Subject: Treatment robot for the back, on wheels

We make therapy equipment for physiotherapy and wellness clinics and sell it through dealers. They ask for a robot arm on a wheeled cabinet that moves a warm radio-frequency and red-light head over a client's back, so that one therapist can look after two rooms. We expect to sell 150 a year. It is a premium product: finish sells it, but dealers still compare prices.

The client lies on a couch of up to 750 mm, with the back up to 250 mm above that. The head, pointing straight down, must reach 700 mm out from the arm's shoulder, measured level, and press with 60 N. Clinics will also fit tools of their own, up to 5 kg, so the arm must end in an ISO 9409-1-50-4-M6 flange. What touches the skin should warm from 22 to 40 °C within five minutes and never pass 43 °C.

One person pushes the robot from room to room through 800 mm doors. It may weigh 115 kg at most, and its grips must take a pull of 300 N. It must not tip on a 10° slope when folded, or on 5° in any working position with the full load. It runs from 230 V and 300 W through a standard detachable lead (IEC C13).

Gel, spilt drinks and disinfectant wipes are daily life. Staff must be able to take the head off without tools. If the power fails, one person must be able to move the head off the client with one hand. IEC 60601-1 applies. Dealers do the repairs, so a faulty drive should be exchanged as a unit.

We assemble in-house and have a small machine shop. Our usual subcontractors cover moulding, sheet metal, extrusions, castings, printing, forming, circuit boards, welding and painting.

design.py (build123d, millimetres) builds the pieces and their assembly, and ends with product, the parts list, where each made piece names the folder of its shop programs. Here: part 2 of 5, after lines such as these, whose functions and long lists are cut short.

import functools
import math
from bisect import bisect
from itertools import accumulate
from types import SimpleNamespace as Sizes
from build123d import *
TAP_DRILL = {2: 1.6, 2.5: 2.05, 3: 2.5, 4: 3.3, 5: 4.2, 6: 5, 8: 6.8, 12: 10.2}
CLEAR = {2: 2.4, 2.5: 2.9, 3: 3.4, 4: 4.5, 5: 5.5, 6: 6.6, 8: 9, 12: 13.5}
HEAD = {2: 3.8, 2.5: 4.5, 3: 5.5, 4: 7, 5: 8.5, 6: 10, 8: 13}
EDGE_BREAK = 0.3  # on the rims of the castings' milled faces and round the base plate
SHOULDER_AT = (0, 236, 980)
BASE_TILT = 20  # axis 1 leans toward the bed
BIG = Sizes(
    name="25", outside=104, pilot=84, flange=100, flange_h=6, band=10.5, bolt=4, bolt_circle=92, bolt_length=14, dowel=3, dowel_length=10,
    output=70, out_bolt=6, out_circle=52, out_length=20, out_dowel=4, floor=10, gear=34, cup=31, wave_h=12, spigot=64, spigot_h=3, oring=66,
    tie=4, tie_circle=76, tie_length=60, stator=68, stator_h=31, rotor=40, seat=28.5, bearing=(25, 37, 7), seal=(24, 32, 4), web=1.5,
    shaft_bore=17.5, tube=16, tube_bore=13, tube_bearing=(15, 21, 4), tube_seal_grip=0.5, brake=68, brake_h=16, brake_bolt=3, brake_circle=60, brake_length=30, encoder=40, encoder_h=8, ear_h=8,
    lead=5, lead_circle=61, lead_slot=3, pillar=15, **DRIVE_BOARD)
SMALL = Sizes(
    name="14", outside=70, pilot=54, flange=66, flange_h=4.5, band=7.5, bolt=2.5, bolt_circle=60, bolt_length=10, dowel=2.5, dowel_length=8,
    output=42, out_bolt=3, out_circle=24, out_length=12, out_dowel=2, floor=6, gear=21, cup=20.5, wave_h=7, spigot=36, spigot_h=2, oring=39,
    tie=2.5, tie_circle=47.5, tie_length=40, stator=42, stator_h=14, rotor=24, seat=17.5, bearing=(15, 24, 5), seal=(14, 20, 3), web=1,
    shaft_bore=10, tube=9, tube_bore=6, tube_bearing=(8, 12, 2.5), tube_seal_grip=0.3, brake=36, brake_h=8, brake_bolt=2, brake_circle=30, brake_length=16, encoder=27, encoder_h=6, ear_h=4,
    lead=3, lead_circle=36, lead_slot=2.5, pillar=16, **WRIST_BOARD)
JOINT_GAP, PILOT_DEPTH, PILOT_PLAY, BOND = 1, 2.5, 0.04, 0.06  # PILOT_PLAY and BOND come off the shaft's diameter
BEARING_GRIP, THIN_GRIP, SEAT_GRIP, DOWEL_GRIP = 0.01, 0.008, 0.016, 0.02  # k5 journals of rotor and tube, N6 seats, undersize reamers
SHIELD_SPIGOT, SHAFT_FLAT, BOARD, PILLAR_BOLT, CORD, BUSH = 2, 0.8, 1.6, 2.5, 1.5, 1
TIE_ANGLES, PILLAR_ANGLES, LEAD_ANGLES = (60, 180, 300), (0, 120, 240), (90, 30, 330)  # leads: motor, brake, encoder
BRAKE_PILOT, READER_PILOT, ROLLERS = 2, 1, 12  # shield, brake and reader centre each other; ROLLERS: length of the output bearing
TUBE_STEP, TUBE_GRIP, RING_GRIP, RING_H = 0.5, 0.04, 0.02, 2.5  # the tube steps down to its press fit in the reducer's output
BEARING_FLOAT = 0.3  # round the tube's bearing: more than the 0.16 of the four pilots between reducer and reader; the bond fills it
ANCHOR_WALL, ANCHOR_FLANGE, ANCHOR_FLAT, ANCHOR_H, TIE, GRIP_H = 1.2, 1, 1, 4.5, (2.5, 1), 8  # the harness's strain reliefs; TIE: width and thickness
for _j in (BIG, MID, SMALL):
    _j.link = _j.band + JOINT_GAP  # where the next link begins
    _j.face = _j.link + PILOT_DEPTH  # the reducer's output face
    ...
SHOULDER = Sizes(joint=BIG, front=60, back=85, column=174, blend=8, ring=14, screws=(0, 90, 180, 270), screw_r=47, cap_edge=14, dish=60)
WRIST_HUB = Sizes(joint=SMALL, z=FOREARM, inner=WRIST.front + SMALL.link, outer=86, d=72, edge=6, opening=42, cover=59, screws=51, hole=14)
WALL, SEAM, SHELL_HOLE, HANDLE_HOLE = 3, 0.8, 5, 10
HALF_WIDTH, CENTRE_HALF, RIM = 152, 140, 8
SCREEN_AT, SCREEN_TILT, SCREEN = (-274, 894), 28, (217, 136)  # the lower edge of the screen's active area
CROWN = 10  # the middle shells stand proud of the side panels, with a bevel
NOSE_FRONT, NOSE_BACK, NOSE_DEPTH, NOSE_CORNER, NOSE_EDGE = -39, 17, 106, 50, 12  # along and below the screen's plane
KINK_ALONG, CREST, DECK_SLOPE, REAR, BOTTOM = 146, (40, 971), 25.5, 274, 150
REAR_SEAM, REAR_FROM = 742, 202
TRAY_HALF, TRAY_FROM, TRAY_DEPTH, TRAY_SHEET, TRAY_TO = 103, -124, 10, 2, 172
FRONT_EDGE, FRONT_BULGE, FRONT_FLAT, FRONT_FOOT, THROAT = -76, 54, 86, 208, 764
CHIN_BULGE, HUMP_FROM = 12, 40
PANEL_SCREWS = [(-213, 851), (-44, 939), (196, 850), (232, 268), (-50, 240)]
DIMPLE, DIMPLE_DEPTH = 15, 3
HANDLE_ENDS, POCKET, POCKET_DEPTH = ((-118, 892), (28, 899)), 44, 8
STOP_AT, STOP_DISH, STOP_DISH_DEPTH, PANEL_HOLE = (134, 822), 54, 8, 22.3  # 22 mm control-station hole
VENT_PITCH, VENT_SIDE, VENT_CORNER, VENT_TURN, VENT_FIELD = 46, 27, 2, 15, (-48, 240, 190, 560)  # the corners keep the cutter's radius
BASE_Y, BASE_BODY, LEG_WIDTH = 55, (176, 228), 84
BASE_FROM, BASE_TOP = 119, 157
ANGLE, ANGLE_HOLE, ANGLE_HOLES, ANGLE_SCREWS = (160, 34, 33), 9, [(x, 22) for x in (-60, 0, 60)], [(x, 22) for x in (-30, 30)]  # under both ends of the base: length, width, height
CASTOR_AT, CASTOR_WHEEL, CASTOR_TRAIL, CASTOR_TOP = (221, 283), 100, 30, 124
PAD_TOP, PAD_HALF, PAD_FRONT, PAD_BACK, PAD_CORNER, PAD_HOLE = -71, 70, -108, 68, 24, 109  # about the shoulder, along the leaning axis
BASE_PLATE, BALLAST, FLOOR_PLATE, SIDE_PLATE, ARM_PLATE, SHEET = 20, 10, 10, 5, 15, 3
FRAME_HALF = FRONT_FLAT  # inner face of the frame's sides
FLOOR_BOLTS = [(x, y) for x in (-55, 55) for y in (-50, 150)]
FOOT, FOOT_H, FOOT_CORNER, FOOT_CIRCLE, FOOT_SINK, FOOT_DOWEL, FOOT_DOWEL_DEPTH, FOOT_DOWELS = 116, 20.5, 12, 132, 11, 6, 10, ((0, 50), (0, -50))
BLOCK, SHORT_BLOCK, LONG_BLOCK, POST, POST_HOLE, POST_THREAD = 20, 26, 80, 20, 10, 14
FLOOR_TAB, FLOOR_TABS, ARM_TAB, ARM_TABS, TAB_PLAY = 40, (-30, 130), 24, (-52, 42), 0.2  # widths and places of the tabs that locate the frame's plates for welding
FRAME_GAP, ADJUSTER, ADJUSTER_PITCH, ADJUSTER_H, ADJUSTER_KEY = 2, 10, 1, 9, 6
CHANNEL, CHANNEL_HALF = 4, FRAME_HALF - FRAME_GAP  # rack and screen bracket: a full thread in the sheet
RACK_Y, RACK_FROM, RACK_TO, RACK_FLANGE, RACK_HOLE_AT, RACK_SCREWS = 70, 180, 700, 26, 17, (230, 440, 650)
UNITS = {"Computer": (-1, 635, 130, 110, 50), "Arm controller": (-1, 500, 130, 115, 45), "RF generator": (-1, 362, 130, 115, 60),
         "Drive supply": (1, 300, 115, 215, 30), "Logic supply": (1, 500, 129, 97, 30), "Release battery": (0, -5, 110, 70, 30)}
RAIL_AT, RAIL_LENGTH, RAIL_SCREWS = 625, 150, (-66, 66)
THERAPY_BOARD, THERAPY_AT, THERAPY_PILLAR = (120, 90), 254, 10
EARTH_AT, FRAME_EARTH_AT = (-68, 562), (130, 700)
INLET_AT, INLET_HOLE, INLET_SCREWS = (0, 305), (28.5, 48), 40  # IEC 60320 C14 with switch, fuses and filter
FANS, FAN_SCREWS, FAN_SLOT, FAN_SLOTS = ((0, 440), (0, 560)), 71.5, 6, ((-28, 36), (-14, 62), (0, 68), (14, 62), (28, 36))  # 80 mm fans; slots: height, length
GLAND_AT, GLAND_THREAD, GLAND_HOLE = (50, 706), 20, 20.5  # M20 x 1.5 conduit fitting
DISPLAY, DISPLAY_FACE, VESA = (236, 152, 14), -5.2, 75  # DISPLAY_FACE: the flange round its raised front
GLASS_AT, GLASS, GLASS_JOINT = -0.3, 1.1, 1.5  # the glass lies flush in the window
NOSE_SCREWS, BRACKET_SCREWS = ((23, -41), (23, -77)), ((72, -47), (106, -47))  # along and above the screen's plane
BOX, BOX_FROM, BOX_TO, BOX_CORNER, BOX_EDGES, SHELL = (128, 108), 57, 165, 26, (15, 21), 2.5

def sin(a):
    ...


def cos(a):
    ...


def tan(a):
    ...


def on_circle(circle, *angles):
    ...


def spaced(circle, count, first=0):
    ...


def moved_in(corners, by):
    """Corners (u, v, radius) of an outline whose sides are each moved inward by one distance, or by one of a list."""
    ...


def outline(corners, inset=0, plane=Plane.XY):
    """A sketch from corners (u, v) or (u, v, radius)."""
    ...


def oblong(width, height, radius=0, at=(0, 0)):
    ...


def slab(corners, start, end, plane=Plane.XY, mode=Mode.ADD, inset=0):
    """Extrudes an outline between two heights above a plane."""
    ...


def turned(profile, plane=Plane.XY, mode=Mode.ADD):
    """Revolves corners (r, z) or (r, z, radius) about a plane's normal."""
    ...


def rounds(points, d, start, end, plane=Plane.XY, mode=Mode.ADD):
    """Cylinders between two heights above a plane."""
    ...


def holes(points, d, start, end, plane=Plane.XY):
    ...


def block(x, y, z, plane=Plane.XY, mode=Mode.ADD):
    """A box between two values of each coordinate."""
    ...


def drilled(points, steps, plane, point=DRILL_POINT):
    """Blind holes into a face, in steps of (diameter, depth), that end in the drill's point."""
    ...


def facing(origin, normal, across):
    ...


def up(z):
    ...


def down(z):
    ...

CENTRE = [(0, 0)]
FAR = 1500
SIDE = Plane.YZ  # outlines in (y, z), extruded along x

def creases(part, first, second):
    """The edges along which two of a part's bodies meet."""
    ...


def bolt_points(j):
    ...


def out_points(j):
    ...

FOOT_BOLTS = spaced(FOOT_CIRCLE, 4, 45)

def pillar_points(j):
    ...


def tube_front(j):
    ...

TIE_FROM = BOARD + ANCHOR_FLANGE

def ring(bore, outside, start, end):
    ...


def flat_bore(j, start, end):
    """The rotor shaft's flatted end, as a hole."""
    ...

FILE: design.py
def roller_track(j, play):
    r, z = j.output / 2 + play, j.flange_h - ROLLERS / 2
    return [(r, z - 2), (r + 2, z), (r, z + 2)]


def thread_depths(j):
    """Of the reducer's threads: in its output, and in its rear face."""
    return j.out_length - j.floor + 2, j.tie_length + j.back + j.gear + 1.5


def make_reducer_case(j):
    """Circular spline and the outer ring of the crossed roller bearing."""
    pilot, flange, groove = (j.pilot - PILOT_PLAY) / 2, (j.flange - BOND) / 2, j.oring / 2 + CORD / 2
    with BuildPart() as part:
        turned([(j.spigot / 2, -j.gear), (groove - 1.05, -j.gear), (groove - 1.05, 1.15 - j.gear), (groove + 1.05, 1.15 - j.gear), (groove + 1.05, -j.gear),
                (pilot - 0.5, -j.gear), (pilot, 0.5 - j.gear), (pilot, 0), (flange, 0), (flange, j.flange_h),
                (j.output / 2 + 0.05, j.flange_h), *roller_track(j, 0.05)[::-1], (j.output / 2 + 0.05, j.flange_h - ROLLERS - 0.1), (j.spigot / 2, j.flange_h - ROLLERS - 0.1)])
        holes(bolt_points(j), CLEAR[j.bolt], 0, j.flange_h)
        holes(on_circle(j.bolt_circle, 0), j.dowel + 0.05, 0, j.flange_h)
        holes(on_circle(j.tie_circle, *TIE_ANGLES), j.tie, -j.gear, thread_depths(j)[1] - j.gear)
    return part.part


def make_reducer_output(j):
    """Flexspline cup and the inner ring of the crossed roller bearing."""
    r, cup, back, bore = (j.output - PILOT_PLAY) / 2, j.spigot / 2 - 0.2, j.flange_h - ROLLERS, (j.tube - TUBE_STEP) / 2
    with BuildPart() as part:
        turned([(cup - 0.8, j.nose + 1), (cup, j.nose + 1), (cup, back), (r, back), *roller_track(j, -PILOT_PLAY / 2), (r, j.face - 0.5), (r - 0.5, j.face), (bore, j.face),
                (bore, j.diaphragm), (cup - 0.8, j.diaphragm)])
        holes(out_points(j), j.out_bolt, j.face - thread_depths(j)[0], j.face)
        holes(on_circle(j.out_circle, 0), j.out_dowel + 0.03, j.face - 1.5 * j.out_dowel, j.face)
    return part.part


def make_wave_generator(j):
    with BuildPart() as part:
        rounds(CENTRE, j.spigot - 2.2, j.nose + 1, j.tip - 2)
        rounds(CENTRE, j.seal[0] + 8, j.nose + 1, j.tip)
        flat_bore(j, j.nose, j.tip)
    return part.part


def make_stator(j):
    """Twelve wound teeth; the coils stand out at both ends of the stack."""
    r, bore, end = (j.stator - BOND) / 2, j.rotor / 2 + 0.5, j.iron - j.stator_h
    with BuildPart() as part:
        turned([(bore, j.iron - 3), (r - 1.6, j.iron - 3), (r - 1.6, j.iron), (r, j.iron), (r, end + 3), (bore, end + 3)])
        with BuildSketch(up(end)):
            with PolarLocations((r + bore - 1) / 2, 12):
                RectangleRounded(r - bore - 2, 0.45 * bore, 0.15 * bore)
        extrude(amount=j.stator_h)
    return part.part


def make_magnet_ring(j):
    return ring(j.seat, j.rotor, j.iron - j.stator_h + 1, j.room - 2.5)


def make_inner_race(bore, outside, width):
    return ring(bore, bore + 0.32 * (outside - bore), 0, width)


def make_outer_race(bore, outside, width):
    return ring(bore + 0.36 * (outside - bore), outside, 0, width)


def make_wave_spring(j):
    return ring(j.bearing[1] - 4.5, j.bearing[1] - 0.5, j.shield + 1.5, j.shield + 1.5 + j.web)


def make_lead_bush(j):
    """Comes on the motor's wires, and keeps them off the end shield."""
    return ring(j.lead + 0.1, j.lead + BUSH, j.shield, j.rear_bearing)


def make_tube_seal(j):
    """Turns with the cable tube and presses on the rotor shaft's end, so that no grease runs through to the brake."""
    return ring(j.tube - j.tube_seal_grip, j.shaft_bore + 2.2, j.tip, j.tip + 2)


def make_lead_grip(j):
    """A slit bush, squeezed between the harness and the tube's mouth; from here on the harness turns with the next link."""
    return ring(j.harness, j.tube_bore + 0.3, tube_front(j) - GRIP_H, tube_front(j))


def make_cable_tie(j):
    """Round the trough of a lead's anchor and the harness in it."""
    (width, thick), neck = TIE, j.harness / 2 + ANCHOR_WALL
    with BuildPart() as part:
        block((neck, neck + 3.5), (-2.2, 2.2), (TIE_FROM, TIE_FROM + width))  # its lock
        for grown, mode in ((thick, Mode.ADD), (0, Mode.SUBTRACT)):
            with BuildSketch(up(TIE_FROM)):
                Circle(neck + grown)
                split(bisect_by=SIDE.offset(-j.harness / 2 - grown), keep=Keep.TOP)
            extrude(amount=width, mode=mode)
    return part.part


def make_hub_grommet():
    """In the floor of the forearm's hub; the wrist's plug passes it."""
    return ring(WRIST_HUB.hole - 2 * BUSH, WRIST_HUB.hole, SMALL.face, SMALL.face + SMALL.floor)


def make_lip_seal(j):
    bore, r, back = j.seal[0] / 2 - BOND / 2, j.seal[1] / 2, j.nose - j.seal[2]
    with BuildPart() as part:
        turned([(r, back), (r, j.nose), (r - 1, j.nose), (r - 1, back + 1), (bore + 1.3, back + 1), (bore + 1, j.nose - 0.5), (bore, j.nose - 0.8), (bore + 0.6, back)])
    return part.part


def make_oring(bore, cord=CORD):
    with BuildPart() as part:
        Torus((bore + cord) / 2, cord / 2)
    return part.part


BRAKE_THREAD = 7


def make_brake_body(j):
    """Pressure plate, armature and coil body about the friction disc."""
    r, bore, disc, (wide, high) = (j.brake - PILOT_PLAY) / 2, j.seal[0] / 2 + 2.3, j.brake_circle / 2 - j.brake_bolt + 0.3, j.motor_plug
    with BuildPart() as part:
        turned([(bore, j.shield), (r, j.shield), (r, j.reader), (bore, j.reader), (bore, j.shield - 3.6), (disc, j.shield - 3.6), (disc, j.shield - 1.4), (bore, j.shield - 1.4)])
        holes(CENTRE, j.encoder - 2, j.reader, j.reader + READER_PILOT + 0.2)
        holes(on_circle(j.brake_circle, *TIE_ANGLES), CLEAR[j.brake_bolt], j.reader, j.shield)
        slab(oblong(j.lead + 2, 20, j.lead / 2, (0, j.lead_circle / 2 - j.lead / 2 + 9.2)), j.reader, j.shield, mode=Mode.SUBTRACT)  # notch for the motor's lead
        block((-wide / 2 - 1, wide / 2 + 1), (j.motor_circle / 2 - 3.5, j.pilot), (j.deck, j.deck + high + 3), mode=Mode.SUBTRACT)  # and for its plug
        if j.on_brake:
            holes(pillar_points(j), PILLAR_BOLT, j.reader, j.reader + BRAKE_THREAD)
    return part.part


def make_brake_disc(j):
    """Floats on the shaft's flat."""
    with BuildPart() as part:
        rounds(CENTRE, j.seal[0] + 4, j.shield - 0.5, j.reader + 0.5)
        rounds(CENTRE, j.brake_circle - 2 * j.brake_bolt, j.shield - 1.5, j.shield - 3.5)
        flat_bore(j, j.reader, j.shield)
    return part.part


def make_encoder_reader(j):
    """A plastic carrier with the reading board between the two rings and metal sleeves for the screws; its bore takes the cable tube's ball bearing."""
    top = j.reader - j.encoder_h
    with BuildPart() as part:
        rounds(CENTRE, j.encoder, top, j.reader)
        rounds(CENTRE, j.encoder - 2 - PILOT_PLAY, j.reader, j.reader + READER_PILOT)
        rounds(on_circle(j.brake_circle, *TIE_ANGLES), HEAD[j.brake_bolt] + 1.5, top, j.reader)
        for a in TIE_ANGLES:
            block((0, j.brake_circle / 2), (-j.brake_bolt, j.brake_bolt), (top, j.reader), Plane.XY.rotated((0, 0, a)))
        block((j.encoder / 2 - 2, j.plugs / 2 + 2), (-3, 3), (j.reader - 1.5, j.reader), Plane.XY.rotated((0, 0, LEAD_ANGLES[2])))
        holes(CENTRE, j.encoder - 4, j.tube_shoulder, j.reader + READER_PILOT)
        holes(CENTRE, j.tube_bearing[1] + BEARING_FLOAT, top, j.reader)
        holes(on_circle(j.brake_circle, *TIE_ANGLES), CLEAR[j.brake_bolt], top, j.reader)
        if j.ear_h < j.encoder_h:  # low ears keep the screws' heads away from the pins of the board's sockets
            holes(on_circle(j.brake_circle, *TIE_ANGLES), HEAD[j.brake_bolt] + 1.5, top, j.reader - j.ear_h)
    return part.part


def make_motor_ring(j):
    return ring(j.motor_ring, j.encoder - 6, j.tail, j.reader - 0.3)


def make_output_ring(j):
    """Its hub stops on the inner ring of the tube's bearing."""
    with BuildPart() as part:
        rounds(CENTRE, j.encoder - 8, j.tube_end, j.tube_end + RING_H)
        rounds(CENTRE, j.tube_bearing[0] + 1.2, j.tube_end, j.reader - j.encoder_h)
        holes(CENTRE, j.output_ring, j.tube_end, j.reader)
    return part.part


# ================================================================ standard parts
@functools.cache
def make_cap_screw(size, length):
    """ISO 4762."""
    with BuildPart() as part:
        turned([(0, -length), (size / 2, -length), (size / 2, 0), (HEAD[size] / 2, 0), (HEAD[size] / 2, size), (0, size)])
        slab(spaced(0.92 * size, 6), size / 2, size, mode=Mode.SUBTRACT)
    return part.part


@functools.cache
def make_button_screw(size, length):
    """ISO 7380."""
    r, h = 0.95 * size, 0.55 * size
    with BuildPart() as part:
        turned([(0, -length), (size / 2, -length), (size / 2, 0), (r, 0), (r, 0.15 * h), (0.75 * r, 0.65 * h), (0.42 * r, h), (0, h)])
        slab(spaced(0.72 * size, 6), 0.4 * h, h, mode=Mode.SUBTRACT)
    return part.part


@functools.cache
def make_sunk_screw(size, length):
    """ISO 10642."""
    with BuildPart() as part:
        turned([(0, -length), (size / 2, -length), (size / 2, -0.62 * size), (1.12 * size, 0), (0, 0)])
        slab(spaced(0.72 * size, 6), -0.45 * size, 0, mode=Mode.SUBTRACT)
    return part.part


@functools.cache
def make_tapping_screw(size, length):
    with BuildPart() as part:
        turned([(0, -length), (0.1 * size, -length), (size / 2, 0.8 * size - length), (size / 2, 0), (0.95 * size, 0), (0.95 * size, 0.45 * size), (0.62 * size, 0.83 * size), (0, 0.83 * size)])
    return part.part


@functools.cache
def make_dowel(d, length):
    """ISO 2338."""
    with BuildPart() as part:
        rounds(CENTRE, d, 0, length)
        chamfer(part.edges().filter_by(GeomType.CIRCLE), d / 10)
    return part.part


def make_nut(size, across, height):
    with BuildPart() as part:
        slab(spaced(across / cos(30), 6), 0, height)
        holes(CENTRE, size, 0, height)
    return part.part


WASHER, WIDE_WASHER, WAVE_WASHER, THIN_NUT, INSERT, CLINCH = 0.8, 1.6, 0.5, 4, 5, 5.4


def make_clinch_nut():
    with BuildPart() as part:
        turned([(2, -0.9), (CLINCH / 2, -0.9), (CLINCH / 2, 0), (3.95, 0), (3.95, 2), (2, 2)])
    return part.part


def make_adjuster():
    """Hollow lock screw, with a hexagon right through; it bears on z = 0."""
    with BuildPart() as part:
        rounds(CENTRE, ADJUSTER, 0, ADJUSTER_H)
        slab(spaced(ADJUSTER_KEY / cos(30), 6), 0, ADJUSTER_H, mode=Mode.SUBTRACT)
    return part.part


def make_lock_nut(size, across, height, over):
    """ISO 10511."""
    with BuildPart() as part:
        add(make_nut(size, across, height))
        turned([(size / 2, height), (0.47 * across, height), (0.4 * across, over), (size / 2, over)])
    return part.part


PILLARS = {2.5: (4.5, 5, 8), 3: (5.5, 5, 8), 4: (7, 5, 12)}  # across flats, length of the stud, depth of the thread


@functools.cache
def make_pillar(size, length):
    """Hexagon spacer with a stud below and a thread above."""
    across, stud, deep = PILLARS[size]
    with BuildPart() as part:
        slab(spaced(across / cos(30), 6, 30), 0, length)
        rounds(CENTRE, size, -stud, 0)
        holes(CENTRE, size, length - deep, length)
    return part.part


# ================================================================ the cabinet's shells
CONSOLE = facing((0, *SCREEN_AT), (0, -sin(SCREEN_TILT), cos(SCREEN_TILT)), (1, 0, 0))  # y runs up the screen
ARM_BASE = facing(SHOULDER_AT, (0, sin(BASE_TILT), cos(BASE_TILT)), (1, 0, 0))
DECK = facing((0, *CREST), (0, sin(DECK_SLOPE), cos(DECK_SLOPE)), (1, 0, 0))  # y runs down the slope
BACK = facing((0, REAR, 0), (0, 1, 0), (-1, 0, 0))  # the rear cover from behind; y runs up


def on_console(along, above=0):
    """(y, z) of a place given along and above the screen's plane."""
    p = CONSOLE.from_local_coords((0, along, above))
    return p.Y, p.Z


def on_deck(y):
    return y, CREST[1] - (y - CREST[0]) * tan(DECK_SLOPE)


SKYLINE = [(*on_console(KINK_ALONG), 60), (*CREST, 70), (*on_deck(REAR), 198), (REAR, BOTTOM, 118)]
LEDGE = HALF_WIDTH - CENTRE_HALF
TOP_FRONT, TOP_CORNER = NOSE_FRONT + LEDGE, NOSE_CORNER - LEDGE  # where the top shell's bevel meets the nose
TRAY_FLOOR = [(*on_console(KINK_ALONG), 0), (*CREST, 70), (*on_deck(400), 0), (400, 1100, 0), (on_console(KINK_ALONG)[0], 1100, 0)]
TRAY_CENTRE, TRAY_SHEET_HALF = TRAY_FROM + TRAY_HALF, TRAY_HALF - TRAY_DEPTH - 1
SLANT = math.sqrt(2) - 1  # how far a 45 degree bevel's edge moves for each millimetre of wall


def u_shape(half, to):
    with BuildSketch() as sketch:
        with Locations((0, TRAY_CENTRE)):
            Circle(half)
            Rectangle(2 * half, to - TRAY_CENTRE, align=(Align.CENTER, Align.MIN))
    return sketch.sketch


def tray_recess(wall):
    past = 5
    with BuildPart() as part:
        slab(TRAY_FLOOR, -150, 150, SIDE, inset=[-TRAY_DEPTH - wall] * 2 + [0] * 3)
        extrude(u_shape(TRAY_HALF + past, 380), FAR, mode=Mode.INTERSECT)
        chamfer([e for e in part.edges() if e.bounding_box().max.Z < 1000 and abs((e @ 0.3).X) + abs((e @ 0.7).X) > 2 * TRAY_HALF or e.bounding_box().max.Y < TRAY_CENTRE + 1 and e.center().Z < 1000],
                TRAY_DEPTH + past - wall * SLANT)
    return part.part


@functools.cache
def spine(wall=0, past=8):
    """The crowned middle of the cabinet, from the screen over the deck to the rear; with a wall, its inside. The bevel runs on past the trimmed edge."""
    front = TOP_FRONT - past
    corners = [(*on_console(front, -40), 0), (*on_console(front), 0), *SKYLINE, (60, BOTTOM, 0), (60, THROAT, 0)]
    with BuildPart() as part:
        slab(corners, -CENTRE_HALF - past, CENTRE_HALF + past, SIDE, inset=[0] + [wall] * 5 + [0, 0])
        fillet([e for e in part.edges().filter_by(Axis(CONSOLE.origin, CONSOLE.z_dir)) if e.center().Y < SCREEN_AT[0]], TOP_CORNER + past)
        skin = [f for f in part.faces() if abs((n := f.normal_at()).X) < 0.01 and (n.Z > 0.3 or f.center().Y > 100)]
        rim = [e for f in skin for e in f.edges() if abs((e @ 0.5).X) > 1 or e.center().Y < SCREEN_AT[0]]
        chamfer(rim, CROWN + past + wall * SLANT)
        skin = [f for f in part.faces() if abs((n := f.normal_at()).X) < 0.01 and (n.Z > 0.7 and f.center().Y > SCREEN_AT[0] or f.center().Y > 100)]
        crown = fillet([e for f in skin for e in f.edges() if abs((e @ 0.5).X) > 1 or e.center().Y < SCREEN_AT[0]], 8 - wall)
        add(recess := tray_recess(wall), mode=Mode.SUBTRACT)
        fillet(creases(part, crown, recess), 6 - wall)
    return part.part


WINDOW = oblong(SCREEN[0] + 3, SCREEN[1] + 3, 3.5, (0, SCREEN[1] / 2))
ARM_HOLE = oblong(2 * PAD_HALF - 16, 124, 16)
PAD_SCREWS, TRAY_NOTCH = [(-42, 102), (42, 102)], (64, 112)  # on the deck
TOP_TRIM = [(-CENTRE_HALF, TOP_FRONT, TOP_CORNER), (CENTRE_HALF, TOP_FRONT, TOP_CORNER), (CENTRE_HALF, FAR, 0), (-CENTRE_HALF, FAR, 0)]


def make_top_shell():
    with BuildPart() as part:
        add(spine())
        add(spine(WALL, 10), mode=Mode.SUBTRACT)
        slab(TOP_TRIM, -FAR, 50, CONSOLE, Mode.INTERSECT)
        split(bisect_by=up(REAR_SEAM + SEAM), keep=Keep.TOP)
        slab(WINDOW, -10, 10, CONSOLE, Mode.SUBTRACT)
        slab(ARM_HOLE, -220, 0, ARM_BASE, Mode.SUBTRACT)
        holes(PAD_SCREWS, CLEAR[4], -20, 0, DECK)
    return part.part


def make_tray():
    """A dark sheet, bent over the crest, that lines the recess."""
    with BuildPart() as part:
        slab(TRAY_FLOOR, -150, 150, SIDE, inset=[-TRAY_DEPTH] * 2 + [0] * 3)
        slab(TRAY_FLOOR, -150, 150, SIDE, Mode.SUBTRACT, inset=[TRAY_SHEET - TRAY_DEPTH] * 2 + [0] * 3)
        extrude(u_shape(TRAY_SHEET_HALF, 300), FAR, mode=Mode.INTERSECT)
        block((-100, 100), (TRAY_TO, 400), (-30, 0), DECK, Mode.SUBTRACT)
        block((-TRAY_NOTCH[0], TRAY_NOTCH[0]), (TRAY_NOTCH[1], 400), (-30, 0), DECK, Mode.SUBTRACT)
        holes(PAD_SCREWS, SHELL_HOLE, -20, 0, DECK)
    return part.part


# Side panels: the rim's outline runs on past the nose, where it is trimmed.
CHIN = on_console(NOSE_BACK, CHIN_BULGE - NOSE_DEPTH)
CHIN_SLOPE = math.degrees(math.atan2(CHIN[1] - THROAT, FRONT_EDGE - CHIN[0]))
CHIN_PAST = (CHIN[0] - 45, CHIN[1] + 45 * tan(CHIN_SLOPE))
PANEL = moved_in([(*CHIN_PAST, 0), (*on_console(-22), 0), *SKYLINE, (HUMP_FROM, BOTTOM, 60), (FRONT_EDGE, FRONT_FOOT - CROWN, 14), (FRONT_EDGE, THROAT, 80)], [0] + [CROWN] * 6 + [0, 0])
PANEL = [(y, z, r or RIM + 2) for y, z, r in PANEL]
POCKET_TURN = math.degrees(math.atan2(HANDLE_ENDS[1][1] - HANDLE_ENDS[0][1], HANDLE_ENDS[1][0] - HANDLE_ENDS[0][0]))
HANDLE_SPAN = 146
HANDLE = facing((HALF_WIDTH - POCKET_DEPTH, *(sum(v) / 2 for v in zip(*HANDLE_ENDS))), (1, 0, 0), (0, cos(POCKET_TURN), sin(POCKET_TURN)))
HANDLE_POINTS = [(-HANDLE_SPAN / 2, 0), (HANDLE_SPAN / 2, 0)]
DISH_SLOPE, STOP_FLOOR, SCREW_SPOT = 55, 41.6, 9


def dish(d, depth, wall):
    """Profile (r, z) of a round recess below z = 0 with a rounded lip, or of its back."""
    lip, slope = WALL + 0.5, depth / tan(DISH_SLOPE)
    return moved_in([(0, -depth, 0), (d / 2 - slope, -depth, 0.5), (d / 2, 0, lip), (d / 2 + 4, 0, 0), (d / 2 + 4, 5, 0), (0, 5, 0)], [-wall] * 3 + [0] * 3)


@functools.cache
def panel_form(wall, back=CENTRE_HALF - 6):
    """The right side panel as a solid; with a wall, its inside."""
    with BuildPart() as part:
        extrude(outline(PANEL, wall - (CENTRE_HALF - back) * tan(4), SIDE.offset(back)), HALF_WIDTH - wall - back, dir=(1, 0, 0), taper=4)
        fillet(part.faces().sort_by(Axis.X)[-1].edges(), RIM - wall)
        for (y, z), d, depth in [(p, DIMPLE, DIMPLE_DEPTH) for p in PANEL_SCREWS] + [(STOP_AT, STOP_DISH, STOP_DISH_DEPTH)]:
            turned(dish(d, depth, wall), facing((HALF_WIDTH, y, z), (1, 0, 0), (0, 1, 0)), Mode.SUBTRACT)
        with BuildPart(mode=Mode.SUBTRACT):  # the handle's pocket
            for way in (1, -1):
                end = HANDLE.from_local_coords((way * HANDLE_SPAN / 2, 0, POCKET_DEPTH))
                half = outline(dish(POCKET + 4, POCKET_DEPTH, wall), plane=facing(end, HANDLE.x_dir * way, HANDLE.y_dir * way))
                extrude(half, HANDLE_SPAN, dir=HANDLE.x_dir * -way)
                revolve(half, Axis(end, -HANDLE.z_dir), 180)
    return part.part


@functools.cache
def vent_centres():
    """(y, z, angle) of the triangular vents: a lattice, turned a little, within its field and clear of the rim and the screws."""
    y0, y1, z0, z1 = VENT_FIELD
    field, out = outline(PANEL, 30).face(), []
    for row in range(-12, 13):
        for k in range(-14, 15):
            flip = (row + k) % 2
            u, v = k * VENT_PITCH / 2, (row + (1 + flip) / 3) * VENT_PITCH * cos(30)
            y, z = (y0 + y1) / 2 + u * cos(VENT_TURN) - v * sin(VENT_TURN), (z0 + z1) / 2 + u * sin(VENT_TURN) + v * cos(VENT_TURN)
            if y0 < y < y1 and z0 < z < z1 and field.is_inside((y, z, 0)) and all(math.dist((y, z), p) > 32 for p in PANEL_SCREWS):
                out.append((round(y, 1), round(z, 1), VENT_TURN + 180 * flip))
    return out


VENT = [(*p, VENT_CORNER) for p in spaced(2 * VENT_SIDE / math.sqrt(3), 3, 90)]


@functools.cache
def make_right_panel():
    with BuildPart() as part:
        add(panel_form(0))
        add(panel_form(WALL, CENTRE_HALF - 8), mode=Mode.SUBTRACT)
        split(bisect_by=SIDE.offset(CENTRE_HALF + SEAM), keep=Keep.TOP)
        block((0, 200), (NOSE_BACK + SEAM, -100), (-130, 20), CONSOLE, Mode.SUBTRACT)
        through = (CENTRE_HALF - 10, HALF_WIDTH + 1, SIDE)
        holes(PANEL_SCREWS, SHELL_HOLE, *through)
        holes(HANDLE_POINTS, HANDLE_HOLE, -WALL - 1, 1, HANDLE)
        holes([STOP_AT], PANEL_HOLE, *through)
        with BuildSketch(SIDE.offset(HALF_WIDTH + 1)):
            with Locations([Location((y, z), a) for y, z, a in vent_centres()]):
                add(outline(VENT))
        extrude(amount=-WALL - 2, mode=Mode.SUBTRACT)
    return part.part


def make_left_panel():
    """The right panel mirrored; its dish takes the brakes' release button."""
    with BuildPart() as part:
        add(mirror(make_right_panel(), Plane.YZ, mode=Mode.PRIVATE))
    return part.part


MAT_TOP, MAT_SHEET, MAT_NOTCH = VENT_FIELD[3] + 25, 2, 26
MAT = moved_in([(PANEL[-1][0], MAT_TOP, 18), (PANEL[4][0], MAT_TOP, 18), *PANEL[5:8]], [0, 11, 11, 11, 11])


def make_filter_mat():
    """Grey felt behind the vents."""
    with BuildPart() as part:
        slab(MAT, 0, MAT_SHEET)
        holes(PANEL_SCREWS[3:], MAT_NOTCH, 0, MAT_SHEET)
    return part.part


BULGE_END = 0.92  # the front's corners are quarter ellipses, trimmed this far along


def front_section(x, wall, foot=FRONT_FOOT - 30):
    """Outline of the chin and the front wall at x: it bulges beyond the side panel's edge, least under the nose."""
    reach = (CENTRE_HALF - FRONT_FLAT) / BULGE_END
    u, last = max(abs(x) - FRONT_FLAT, 0) / reach, math.sqrt(1 - BULGE_END ** 2)
    full, steep = (math.sqrt(1 - u * u) - last) / (1 - last), u / math.sqrt(1 - u * u) / (1 - last) / reach
    out = lambda bulge: bulge * full - wall * math.hypot(1, bulge * steep)
    lip = lambda y, bulge: (y, CHIN[1] - (y - CHIN[0]) * tan(CHIN_SLOPE) - out(bulge) / cos(CHIN_SLOPE))
    (y0, z0), (y1, z1), y = lip(CHIN[0], CHIN_BULGE), lip(FRONT_EDGE - 60, 0.7 * FRONT_BULGE), FRONT_EDGE - out(FRONT_BULGE)
    z = lambda at: z0 + (at - y0) * (z1 - z0) / (y1 - y0)
    return [(y0 - 20, z(y0 - 20), 0), (y, z(y), 80 - 0.6 * out(FRONT_BULGE)), (y, foot, 0), (0, foot, 0), (0, 850, 0), (y0 - 20, 850, 0)]


@functools.cache
def front_form(wall):
    with BuildPart() as part:
        loft([outline(front_section(x, wall), plane=SIDE.offset(x)).face() for x in (FRONT_FLAT + (CENTRE_HALF + 1 - FRONT_FLAT) * sin(7.5 * k) / sin(67.5) for k in range(10))])
        slab(front_section(0, wall), 0, FRONT_FLAT, SIDE)
        mirror(about=Plane.YZ)
    return part.part


FRONT_FROM = on_console(NOSE_BACK, -NOSE_DEPTH)[0] + SEAM


def make_front_shell():
    with BuildPart() as part:
        add(front_form(0))
        block((-CENTRE_HALF, CENTRE_HALF), (FRONT_FROM, FRONT_EDGE + 8), (FRONT_FOOT, 845), mode=Mode.INTERSECT)
        add(front_form(WALL), mode=Mode.SUBTRACT)
    return part.part


NOSE_FACE = facing(CONSOLE.from_local_coords((0, NOSE_FRONT, 0)), -CONSOLE.y_dir, (1, 0, 0))  # y runs up toward the screen's plane
BUTTON_AT, SCANNER_AT, SCANNER = (0, -56), (-62, -56), 48
NOSE_TAPER, RIB, RIB_END, RIB_HALF = 1, 3, 33, 28
RIB_PAD, RIB_NOTCH, FRAME_COAT = 10, 11, 0.07
RIB_AT, RIB_MIDDLE = FRAME_HALF + SIDE_PLATE + FRAME_GAP, sum(above for _, above in NOSE_SCREWS) / 2


def nose_form(wall=0):
    """In the console's axes: the nose as a solid; with a wall, its inside."""
    with BuildPart() as part:
        rim = oblong(2 * HALF_WIDTH, NOSE_DEPTH - CROWN, 0, (0, -(NOSE_DEPTH + CROWN) / 2))
        ends = [outline(rim, wall + (NOSE_BACK - y) * tan(NOSE_TAPER), Plane.XZ.offset(-y)).face() for y in (NOSE_FRONT + wall, NOSE_BACK)]
        loft(ends, ruled=True)
        fillet(part.faces().sort_by(Axis.Y)[0].edges().filter_by(Axis.Z), NOSE_CORNER - wall)
        for face, r in ((0, NOSE_EDGE), (-1, RIM)):
            fillet(part.faces().sort_by(Axis.Z)[face].edges().sort_by(Axis.Y)[:-1], r - wall)
    return part.part


def make_nose():
    front = Plane.XZ.offset(-NOSE_FRONT)
    with BuildPart() as part:
        add(nose_form())
        add(nose_form(WALL), mode=Mode.SUBTRACT)
        slab(TOP_TRIM, -CROWN - WALL - 2, 0, mode=Mode.SUBTRACT, inset=-SEAM)
        holes([BUTTON_AT], PANEL_HOLE, -WALL - 1, 1, front)
        slab(oblong(SCANNER - 3, SCANNER - 3, 2, SCANNER_AT), -WALL - 1, 1, front, Mode.SUBTRACT)
        for side in (-1, 1):  # ribs that pass clear of the frame; their tapered pads ride up on it, and 3 N spring a rib by 1 mm
            block((side * RIB_AT, side * (RIB_AT + RIB)), (NOSE_FRONT + 1, RIB_END), (RIB_MIDDLE - RIB_HALF, RIB_MIDDLE + RIB_HALF))
            for y, z in NOSE_SCREWS:
                high = FRAME_GAP - FRAME_COAT
                turned([(0, 0), (RIB_PAD / 2 + 2 * FRAME_GAP, 0), (RIB_PAD / 2, high), (0, high)], facing((side * RIB_AT, y, z), (-side, 0, 0), (0, 1, 0)))
        holes(NOSE_SCREWS, CLEAR[4], -110, 110, SIDE)
        holes([tuple(CONSOLE.to_local_coords(Vector(0, *PANEL_SCREWS[0])))[1:]], RIB_NOTCH, -RIB_AT - RIB, RIB_AT + RIB, SIDE)  # round the side panels' pillars
    return part.part


INLET_WINDOW = oblong(*INLET_HOLE, 3, INLET_AT)


def inlet_screws():
    return [(INLET_AT[0] + side * INLET_SCREWS / 2, INLET_AT[1]) for side in (-1, 1)]


def fan_screws():
    return [p[:2] for at in FANS for p in oblong(FAN_SCREWS, FAN_SCREWS, at=at)]


def make_rear_cover():
    """Its openings are."""
    with BuildPart() as part:
        add(spine())
        add(spine(WALL, 10), mode=Mode.SUBTRACT)
        block((-CENTRE_HALF, CENTRE_HALF), (REAR_FROM, 400), (0, REAR_SEAM), mode=Mode.INTERSECT)
        slab(INLET_WINDOW, -WALL, 0, BACK, Mode.SUBTRACT)
        holes([GLAND_AT], GLAND_HOLE, -WALL, 0, BACK)
        holes(inlet_screws(), CLEAR[3], -WALL, 0, BACK)
        holes(fan_screws(), CLEAR[4], -WALL, 0, BACK)
        with BuildSketch(BACK):
            for x, z in FANS:
                for rise, length in FAN_SLOTS:
                    with Locations((x, z + rise)):
                        SlotCenterToCenter(length, FAN_SLOT)
        extrude(amount=-WALL, mode=Mode.SUBTRACT)
    return part.part


HANDLE_FOOT, HANDLE_SEAT, LIMITER = 34, 11, 9


def make_handle():
    """A bow between two round feet, along x; z = 0 is the pocket's floor."""
    half, foot, rise = HANDLE_SPAN / 2, HANDLE_FOOT, 35
    with BuildPart() as part:
        with BuildSketch(Plane.XZ):
            with BuildLine():
                Polyline((-half + 8, 0), (-half, 0), (-half, 15))
                Spline((-half, 15), (-half + 20, rise - 8), (0, rise), (half - 20, rise - 8), (half, 15))
                Polyline((half, 15), (half, 0), (half - 8, 0))
                Spline((half - 8, 0), (half - 26, rise - 19), (0, rise - 13), (-half + 26, rise - 19), (-half + 8, 0))
            make_face()
        extrude(amount=12, both=True)
        fillet(part.edges().filter_by(GeomType.BSPLINE), 4.5)
        for x in (-half, half):
            turned([(0, 0), (foot / 2, 0), (foot / 2, 19, 5), (0, 19)], Plane((x, 0, 0)))
        holes(HANDLE_POINTS, LIMITER + 0.3, 0, rise)
        holes(HANDLE_POINTS, 12.6, HANDLE_SEAT, rise)
    return part.part


def make_handle_sleeve():
    """Reaches through handle and panel to the post, and takes the screw's preload off the plastic."""
    with BuildPart() as part:
        turned([(CLEAR[6] / 2, -WALL), (LIMITER / 2, -WALL), (LIMITER / 2, HANDLE_SEAT), (6, HANDLE_SEAT), (6, HANDLE_SEAT + 1), (CLEAR[6] / 2, HANDLE_SEAT + 1)])
    return part.part


def base_outline(width=LEG_WIDTH):
    """Corners of the base: a body with a leg toward each castor."""
    (bx, by), (cx, cy) = BASE_BODY, CASTOR_AT
    way = Vector(cos(54), sin(54))
    across, tip = Vector(way.Y, -way.X) * (width / 2), Vector(cx, cy) + way * 26
    a, b = tip + across, tip - across
    quarter = [(bx, a.Y - (a.X - bx) * way.Y / way.X, 70), (a.X, a.Y, 26), (b.X, b.Y, 26), (b.X - (b.Y - by) * way.X / way.Y, by, 60)]
    half = quarter + [(-x, y, r) for x, y, r in reversed(quarter)]
    return [(x, y + BASE_Y, r) for x, y, r in half + [(-x, -y, r) for x, y, r in half]]


HUMP_FRONT, HUMP_FLARE, HUMP_BLEND, HUMP_EDGE = FRONT_EDGE - FRONT_BULGE - 2, 18, 10, 7
FLOOR = oblong(206, 272, 8, (0, 50))  # the frame's floor
BASE_OPENING = moved_in(FLOOR, -2)
COVER_SCREWS = [(x, y) for x in (-122, 122) for y in (90, 170)]


@functools.cache
def base_form(wall, foot):
    """The base cover as a solid: a low star with a hump that rises to the cabinet's front; with a wall, its inside."""
    top = FRONT_FOOT - 1
    with BuildPart() as hump:
        plan = [(-HALF_WIDTH, HUMP_FRONT, 45), (HALF_WIDTH, HUMP_FRONT, 45), (HALF_WIDTH, 120, 0), (-HALF_WIDTH, 120, 0)]
        extrude(outline(plan, wall / cos(HUMP_FLARE) - (top - BASE_TOP + 8) * tan(HUMP_FLARE), up(BASE_TOP - 8)), 70, taper=HUMP_FLARE)
        rise = (top - BASE_TOP) / (HUMP_FROM - FRONT_EDGE)
        slab([(-250, top, 0), (FRONT_EDGE, top, 30), (HUMP_FROM + 60, BASE_TOP - 60 * rise, 0), (HUMP_FROM + 60, 100, 0), (-250, 100, 0)], -200, 200, SIDE, Mode.INTERSECT, inset=[wall, wall, 0, 0, 0])
        roof, flanks = (hump.faces().filter_by(lambda f: low < f.normal_at().Z < high).edges() for low, high in ((0.8, 2), (0.1, 0.8)))
        fillet([e for e in roof if e in flanks], HUMP_EDGE - wall)
    with BuildPart() as part:
        extrude(outline(base_outline(), wall - (BASE_FROM - foot) * tan(6), up(foot)), BASE_TOP - wall - foot, dir=(0, 0, 1), taper=6)
        star = fillet(part.faces().sort_by(Axis.Z)[-1].edges(), 11 - wall)
        add(hump.part)
        fillet(creases(part, star, hump.part), HUMP_BLEND + wall)
    return part.part


def make_base_cover():
    with BuildPart() as part:
        add(base_form(0, BASE_FROM))
        add(base_form(WALL, BASE_FROM - 2), mode=Mode.SUBTRACT)
        slab(BASE_OPENING, BASE_FROM, 260, mode=Mode.SUBTRACT)
        holes(COVER_SCREWS, SHELL_HOLE, BASE_FROM, 260)
    return part.part


PAD_TIES, PAD_TIE_SEAT = [(x, PAD_TOP - 11) for x in (-61, 61)], 8
PAD_REAR = facing(ARM_BASE.origin, ARM_BASE.y_dir, (-1, 0, 0))  # the plane between the pad's halves, from behind

@functools.cache
def pad():
    """The black pad round the arm's column; its skirt follows the deck."""
    plan = oblong(2 * PAD_HALF, PAD_BACK - PAD_FRONT, PAD_CORNER, (0, (PAD_BACK + PAD_FRONT) / 2))
    with BuildPart() as deck:
        slab([(*on_console(KINK_ALONG), 0), *SKYLINE[1:], (0, BOTTOM, 0)], -100, 100, SIDE, inset=[0, -SEAM, -SEAM, 0, 0])
        split(bisect_by=DECK.offset(TRAY_SHEET - TRAY_DEPTH), keep=Keep.BOTTOM)
    with BuildPart() as part:
        for wall, mode in ((0, Mode.ADD), (SHELL, Mode.SUBTRACT)):
            with BuildPart(mode=mode) as form:
                slab(plan, -200, PAD_TOP - wall, ARM_BASE, inset=wall)
                fillet(form.faces().sort_by(Axis(ARM_BASE.origin, ARM_BASE.z_dir))[-1].edges(), 7 - wall)
        for x, z in PAD_TIES:
            block((x - math.copysign(5, x), x + math.copysign(7.5, x)), (-14, PAD_TIE_SEAT), (z - 5, z + 6), ARM_BASE)
        rounds(PAD_SCREWS, 11, -20, 13, DECK)
        add(deck.part, mode=Mode.SUBTRACT)
        holes(CENTRE, PAD_HOLE, PAD_TOP - 30, 0, ARM_BASE)
        holes(PAD_SCREWS, 3.4, -20, 9, DECK)
    return part.part


def make_front_pad():
    with BuildPart() as part:
        add(pad())
        split(bisect_by=PAD_REAR, keep=Keep.BOTTOM)
        holes(PAD_TIES, 2.3, -12, 0, PAD_REAR)
    return part.part


def make_rear_pad():
    with BuildPart() as part:
        add(pad())
        split(bisect_by=PAD_REAR, keep=Keep.TOP)
        holes(PAD_TIES, 3.2, 0, PAD_TIE_SEAT, PAD_REAR)
        holes(PAD_TIES, 6.4, PAD_TIE_SEAT, PAD_BACK, PAD_REAR)
    return part.part


COAMING_WALL, COAMING_TOP, WIPER, WIPER_H, WIPER_PRESS = 2, PAD_TOP - 17, 121, 4, 0.3


def make_coaming():
    """Bonded and sealed in the arm's opening, under the pad: what is spilt on the tray runs round it and off the back."""
    with BuildPart() as part:
        slab(ARM_HOLE, -200, COAMING_TOP, ARM_BASE, inset=BOND / 2)
        slab(ARM_HOLE, -200, COAMING_TOP, ARM_BASE, Mode.SUBTRACT, inset=COAMING_WALL)
        add(spine(WALL, 10).moved(Location(ARM_BASE.z_dir * -2)), mode=Mode.SUBTRACT)
    return part.part


def make_column_wiper():
    """A V-ring, stretched on the column above the pad. Its lip runs on the pad's top, and sheds what comes down the arm outside the coaming."""
    bore, heel, lip, top = BIG.outside / 2 - 0.2, PAD_HOLE / 2, WIPER / 2, PAD_TOP + WIPER_H
    with BuildPart() as part:
        turned([(bore, PAD_TOP), (heel - 0.7, PAD_TOP), (heel - 0.7, top - 1.5), (lip - 0.7, PAD_TOP - WIPER_PRESS), (lip, PAD_TOP - WIPER_PRESS), (lip, PAD_TOP + 0.4), (heel, top), (bore, top)])
    return part.part


# ================================================================ base and frame
BALLAST_FROM = CASTOR_TOP + BASE_PLATE
FLOOR_FROM = BALLAST_FROM + BALLAST
FRAME_FROM = FLOOR_FROM + FLOOR_PLATE
CASTORS = [(a * CASTOR_AT[0], BASE_Y + b * CASTOR_AT[1]) for b in (-1, 1) for a in (-1, 1)]
BASE_PLATE_INSET, FLOOR_HOLE, ARM_PLATE_HOLE = 9, 10, 32
ANGLE_SEATS = [facing((0, BASE_Y + end * (BASE_BODY[1] - BASE_PLATE_INSET), CASTOR_TOP), (0, 0, -1), (end, 0, 0)) for end in (-1, 1)]  # y runs inward
BASE_M8 = FLOOR_BOLTS + [tuple(seat.from_local_coords(p))[:2] for seat in ANGLE_SEATS for p in ANGLE_SCREWS]
BASE_M8_BELOW, BASE_SINK = [(x, -y) for x, y in BASE_M8], 9  # tapped from the underside, where their mouths are countersunk
BALLAST_OUTLINE = oblong(318, 420, 20, (0, BASE_Y))
MOUNT = ARM_BASE.offset(-SHOULDER.column - BIG.link - FOOT_H)  # the arm's mounting face


def stepped(plate, x, places, width):
    """An oblong whose sides along y step out to |x| as tabs, or in to it as notches."""
    edge = plate[1][0]
    right = [p for y in places for p in ((edge, y - width / 2), (x, y - width / 2), (x, y + width / 2), (edge, y + width / 2))]
    return [*plate[:2], *right, *plate[2:], *((-u, v) for u, v in right[::-1])]


# The frame's sides lie against the bottoms of the floor's notches and against the arm plate's shoulders.
FLOOR_OUTLINE = stepped(FLOOR, FRAME_HALF, FLOOR_TABS, FLOOR_TAB + TAB_PLAY)
ARM_PLATE_OUTLINE = stepped(oblong(2 * FRAME_HALF, 140, 0, (0, -5)), FRAME_HALF + SIDE_PLATE - 1, ARM_TABS, ARM_TAB)
ARM_SLOTS = [[tuple(MOUNT.from_local_coords((0, y, z)))[1:] for y, z, _ in oblong(ARM_TAB + TAB_PLAY, ARM_PLATE + TAB_PLAY, at=(at, (TAB_PLAY - ARM_PLATE) / 2))] for at in ARM_TABS]


def make_base_plate():
    with BuildPart() as part:
        slab(base_outline(), 0, BASE_PLATE, inset=BASE_PLATE_INSET)
        chamfer([edge for face in part.faces().filter_by(Plane.XY) for edge in face.outer_wire().edges()], EDGE_BREAK)
        holes(CASTORS, 12, 0, BASE_PLATE)
        with Locations(down(0)), Locations(*BASE_M8_BELOW):
            CounterSinkHole(8 / 2, BASE_SINK / 2, BASE_PLATE, 90)
    return part.part


def make_base_angle():
    """Hangs below the cover's edge; the crate is bolted to its three holes."""
    (length, width, height), t = ANGLE, CHANNEL
    with BuildPart() as part:
        slab([(width, 0), (0, 0, 2 * t), (0, height), (t, height), (t, t, t), (width, t)], -length / 2, length / 2, SIDE)
        holes(ANGLE_SCREWS, CLEAR[8], 0, t)
        holes(ANGLE_HOLES, ANGLE_HOLE, -t, 0, Plane.XZ)
    return part.part


def make_ballast_plate():
    with BuildPart() as part:
        slab(BALLAST_OUTLINE, 0, BALLAST)
        holes(FLOOR_BOLTS, FLOOR_HOLE, 0, BALLAST)
        holes(COVER_SCREWS, 4, 0, BALLAST)
    return part.part


def make_frame_floor():
    with BuildPart() as part:
        slab(FLOOR_OUTLINE, 0, FLOOR_PLATE)
        holes(FLOOR_BOLTS, FLOOR_HOLE, 0, FLOOR_PLATE)
        holes(unit_screws("Release battery"), 4, 0, FLOOR_PLATE)
    return part.part


def make_arm_plate():
    with BuildPart() as part:
        slab(ARM_PLATE_OUTLINE, 0, ARM_PLATE)
        holes(CENTRE, ARM_PLATE_HOLE, 0, ARM_PLATE)
        holes(FOOT_BOLTS, CLEAR[8], 0, ARM_PLATE)
        holes(FOOT_DOWELS, FOOT_DOWEL - DOWEL_GRIP, 0, ARM_PLATE)
    return part.part


def top_plane():
    """The flat between the screen and the crest."""
    way = (Vector(0, *CREST) - Vector(0, *on_console(KINK_ALONG))).normalized()
    return facing((0, *CREST), (0, -way.Z, way.Y), (1, 0, 0))


# The shells' inner faces where blocks are bonded on: two under the tray, two at the front, two at the rear.
BLOCK_SEATS = [facing(p.from_local_coords((0, y, -TRAY_DEPTH - WALL)), -p.z_dir, (1, 0, 0)) for p, y in ((top_plane(), -52), (DECK, 62))]
BLOCK_SEATS += [facing((0, FRONT_EDGE - FRONT_BULGE + WALL, z), (0, 1, 0), (1, 0, 0)) for z in (290, 640)]
BLOCK_SEATS += [facing((0, REAR - WALL, z), (0, -1, 0), (1, 0, 0)) for z in (284, 690)]
BLOCK_HOLES = [(p.Y, p.Z) for p in (seat.offset((SHORT_BLOCK if k < 2 else LONG_BLOCK) - BLOCK / 2).origin for k, seat in enumerate(BLOCK_SEATS))]
HANDLE_HOLES = [(p.Y, p.Z) for p in (HANDLE.from_local_coords((x, y, 0)) for x, y in HANDLE_POINTS)]
FRAME_INSET, FRAME_FRONT = WALL + 2.5, FRONT_EDGE - FRONT_BULGE + WALL + 2.5
FRAME_TOP = moved_in([(*on_console(0), 0), *SKYLINE, (0, BOTTOM, 0)], [0, TRAY_DEPTH + FRAME_INSET, TRAY_DEPTH + FRAME_INSET, FRAME_INSET, 0, 0])
FRAME_SIDE = [(FLOOR[0][1] + 8, FRAME_FROM, 0), (FLOOR[0][1] + 8, FRONT_FOOT + 8, 5), (FRAME_FRONT, FRONT_FOOT + 8, 5), (FRAME_FRONT, 775, 30), (*on_console(8, -82), 8), (*on_console(8, -34), 8),
              (*on_console(160, -34), 8), (-105, FRAME_TOP[1][1] + 2, 8), (*FRAME_TOP[2][:2], 55), (*FRAME_TOP[3][:2], 170), (FRAME_TOP[4][0], 245, 30), (FLOOR[2][1] - 8, FRAME_FROM, 0)]
FRAME_SIDE += [(y + way * FLOOR_TAB / 2, z, 0) for y in FLOOR_TABS[::-1] for way, z in ((1, FRAME_FROM), (1, FLOOR_FROM + 1), (-1, FLOOR_FROM + 1), (-1, FRAME_FROM))]
FRAME_WINDOWS = [oblong(w, h, 20, at) for w, h, at in ((85, 150, (5, 345)), (85, 170, (5, 535)), (120, 130, (-13, 735)), (105, 130, (172, 370)), (105, 190, (172, 570)))]
RACK_HOLES = [(RACK_Y + RACK_HOLE_AT, z) for z in RACK_SCREWS]
SCREEN_HOLES = [on_console(*p) for p in BRACKET_SCREWS]
ADJUSTER_HOLES = RACK_HOLES + SCREEN_HOLES + BLOCK_HOLES
SIDE_M4 = [FRAME_EARTH_AT] + PANEL_SCREWS + [on_console(*p) for p in NOSE_SCREWS]


def make_frame_side():
    with BuildPart() as part:
        slab(FRAME_SIDE, 0, SIDE_PLATE)
        for window in FRAME_WINDOWS + ARM_SLOTS:
            slab(window, 0, SIDE_PLATE, mode=Mode.SUBTRACT)
        holes(ADJUSTER_HOLES, ADJUSTER, 0, SIDE_PLATE)
        holes(SIDE_M4, 4, 0, SIDE_PLATE)
        holes(HANDLE_HOLES, POST_HOLE, 0, SIDE_PLATE)
    return part.part


POST_END = HALF_WIDTH - POCKET_DEPTH - WALL - FRAME_HALF - SIDE_PLATE
POST_PROFILE = [(POST_HOLE / 2 - 0.8, 0.5 - SIDE_PLATE), (POST_HOLE / 2 - 0.3, 1 - SIDE_PLATE), (POST_HOLE / 2 - 0.3, 0), (POST / 2, 0), (POST / 2, POST_END)]


def make_handle_post():
    """Welded to a frame side, which is z = 0."""
    with BuildPart() as part:
        turned([(0, POST_PROFILE[0][1]), *POST_PROFILE, (0, POST_END)])
        drilled(CENTRE, [(6, POST_THREAD), (TAP_DRILL[6], POST_THREAD + 3)], up(POST_END), 118)
    return part.part


def shell_block(length):
    """Its end at z = 0 is bonded to a shell that lies in its trimming fixture, where a jig holds the block by its insert."""
    with BuildPart() as part:
        slab(oblong(BLOCK, BLOCK), 0, length)
        holes([(0, length - BLOCK / 2)], INSERT, -BLOCK / 2, BLOCK / 2, SIDE)
    return part.part


def make_short_block():
    return shell_block(SHORT_BLOCK)


def make_long_block():
    return shell_block(LONG_BLOCK)


def channel(flange, start, end):
    """A sheet between the frame's sides, its face on z = 0 and both flanges bent up, along y."""
    a, b, sheet = CHANNEL_HALF, CHANNEL_HALF - CHANNEL, CHANNEL
    slab([(-a, flange), (-a, 0, 2 * sheet), (a, 0, 2 * sheet), (a, flange), (b, flange), (b, sheet, sheet), (-b, sheet, sheet), (-b, flange)], -end, -start, Plane.XZ)


RACK = facing((0, RACK_Y, 0), (0, 1, 0), (-1, 0, 0))  # the rack's front face, from behind; y runs up
RACK_WINDOW, RACK_WINDOW_AT = (40, 16, 7), (431, 568)
RACK_WINDOWS = [oblong(*RACK_WINDOW, (0, z)) for z in RACK_WINDOW_AT]
EAR, EAR_H = 8, 2


def unit_screws(name):
    _, z, width, height, _ = UNITS[name]
    return [p[:2] for p in oblong(width + EAR + 2, height - 24, at=(0, z))]


def therapy_screws(z=0):
    return [p[:2] for p in oblong(THERAPY_BOARD[0] - 10, THERAPY_BOARD[1] - 10, at=(0, z))]


RACK_M4 = [p for name in UNITS if UNITS[name][0] for p in unit_screws(name)] + [(x, RAIL_AT) for x in RAIL_SCREWS] + [EARTH_AT]


def make_rack():
    """Carries the electrics on both faces, and braces the frame."""
    with BuildPart() as part:
        channel(RACK_FLANGE, RACK_FROM, RACK_TO)
        holes([(z, RACK_HOLE_AT) for z in RACK_SCREWS], 4, -100, 100, SIDE)
        holes(RACK_M4, 4, 0, CHANNEL)
        holes(therapy_screws(THERAPY_AT), 3, 0, CHANNEL)
        for window in RACK_WINDOWS:
            slab(window, 0, CHANNEL, mode=Mode.SUBTRACT)
    return part.part


def make_edge_grommet():
    with BuildPart() as part:
        slab(oblong(*RACK_WINDOW), 0, CHANNEL)
        for z in (-1, CHANNEL):
            slab(oblong(*RACK_WINDOW), z, z + 1, inset=-1)
        slab(oblong(*RACK_WINDOW), -1, CHANNEL + 1, mode=Mode.SUBTRACT, inset=1.5)
    return part.part


DISPLAY_BACK = facing(CONSOLE.from_local_coords((0, SCREEN[1] / 2 - 2, DISPLAY_FACE - DISPLAY[2])), -CONSOLE.z_dir, (-1, 0, 0))  # y runs up the screen
BRACKET_HALF, BRACKET_FLANGE, BRACKET_WINDOW = 50, 36, oblong(50, 30, 6)
BRACKET_HOLES = [(along - SCREEN[1] / 2 + 2, DISPLAY_FACE - DISPLAY[2] - above) for along, above in BRACKET_SCREWS]
VESA_POINTS = [p[:2] for p in oblong(VESA, VESA)]  # VESA 75


def make_screen_bracket():
    with BuildPart() as part:
        channel(BRACKET_FLANGE, -BRACKET_HALF, BRACKET_HALF)
        holes(BRACKET_HOLES, 4, -100, 100, SIDE)
        holes(VESA_POINTS, CLEAR[4], 0, CHANNEL)
        slab(BRACKET_WINDOW, 0, CHANNEL, mode=Mode.SUBTRACT)
    return part.part


DISPLAY_WINDOW = [(x, y - SCREEN[1] / 2 + 2, r) for x, y, r in WINDOW]  # the top shell's window, seen from the display's back
GLASS_FRONT = DISPLAY[2] + GLASS_AT - DISPLAY_FACE


def make_screen_seal():
    """Glazing sealant fills the joint between glass and top shell through the shell's thickness, and is struck off flush, so that the console wipes clean."""
    with BuildPart() as part:
        slab(DISPLAY_WINDOW, 0, WALL + GLASS_AT)
        slab(DISPLAY_WINDOW, 0, WALL, mode=Mode.SUBTRACT, inset=GLASS_JOINT)
    return part.part


HOOD, HOOD_RIDGE, HOOD_SLOPE, HOOD_WALL = (70, 80), 42, 20, 2  # width and reach; the ridge is measured from the inlet's middle


def make_drip_hood():
    """A roof over the mains inlet and its terminals, held by the inlet's screws; z = 0 is the rear cover's inner face, and y runs up."""
    half, eaves = HOOD[0] / 2, HOOD_RIDGE - HOOD[0] / 2 * tan(HOOD_SLOPE)
    gable = lambda foot: [(-half, foot), (half, foot), (half, eaves, 4), (0, HOOD_RIDGE, 4), (-half, eaves, 4)]
    with BuildPart() as part:
        slab(gable(eaves - 10), -HOOD[1], 0)
        slab(gable(eaves - 10), -HOOD[1], 0, mode=Mode.SUBTRACT, inset=[0] + [HOOD_WALL] * 4)
        slab(gable(-8), -HOOD_WALL, 0)
        slab(oblong(*INLET_HOLE, 3), -HOOD_WALL, 0, mode=Mode.SUBTRACT)
        holes([(x, 0) for x, _ in inlet_screws()], CLEAR[3], -HOOD_WALL, 0)
    return part.part


def make_therapy_board():
    with BuildPart() as part:
        slab(oblong(*THERAPY_BOARD, 3), 0, BOARD)
        holes(therapy_screws(), 3.2, 0, BOARD)
    return part.part


# ================================================================ the cabinet's bought units
def make_castor_stem():
    """z = 0 is the floor."""
    with BuildPart() as part:
        turned([(0, 84), (7, 84), (7, 88), (5, 88), (5, CASTOR_TOP - 6), (0, CASTOR_TOP - 6)])
        slab(spaced(22, 6), CASTOR_TOP - 6, CASTOR_TOP)
        rounds(CENTRE, 12, CASTOR_TOP, CASTOR_TOP + 18)
    return part.part


AXLE = facing((0, -CASTOR_TRAIL, CASTOR_WHEEL / 2), (1, 0, 0), (0, 1, 0))
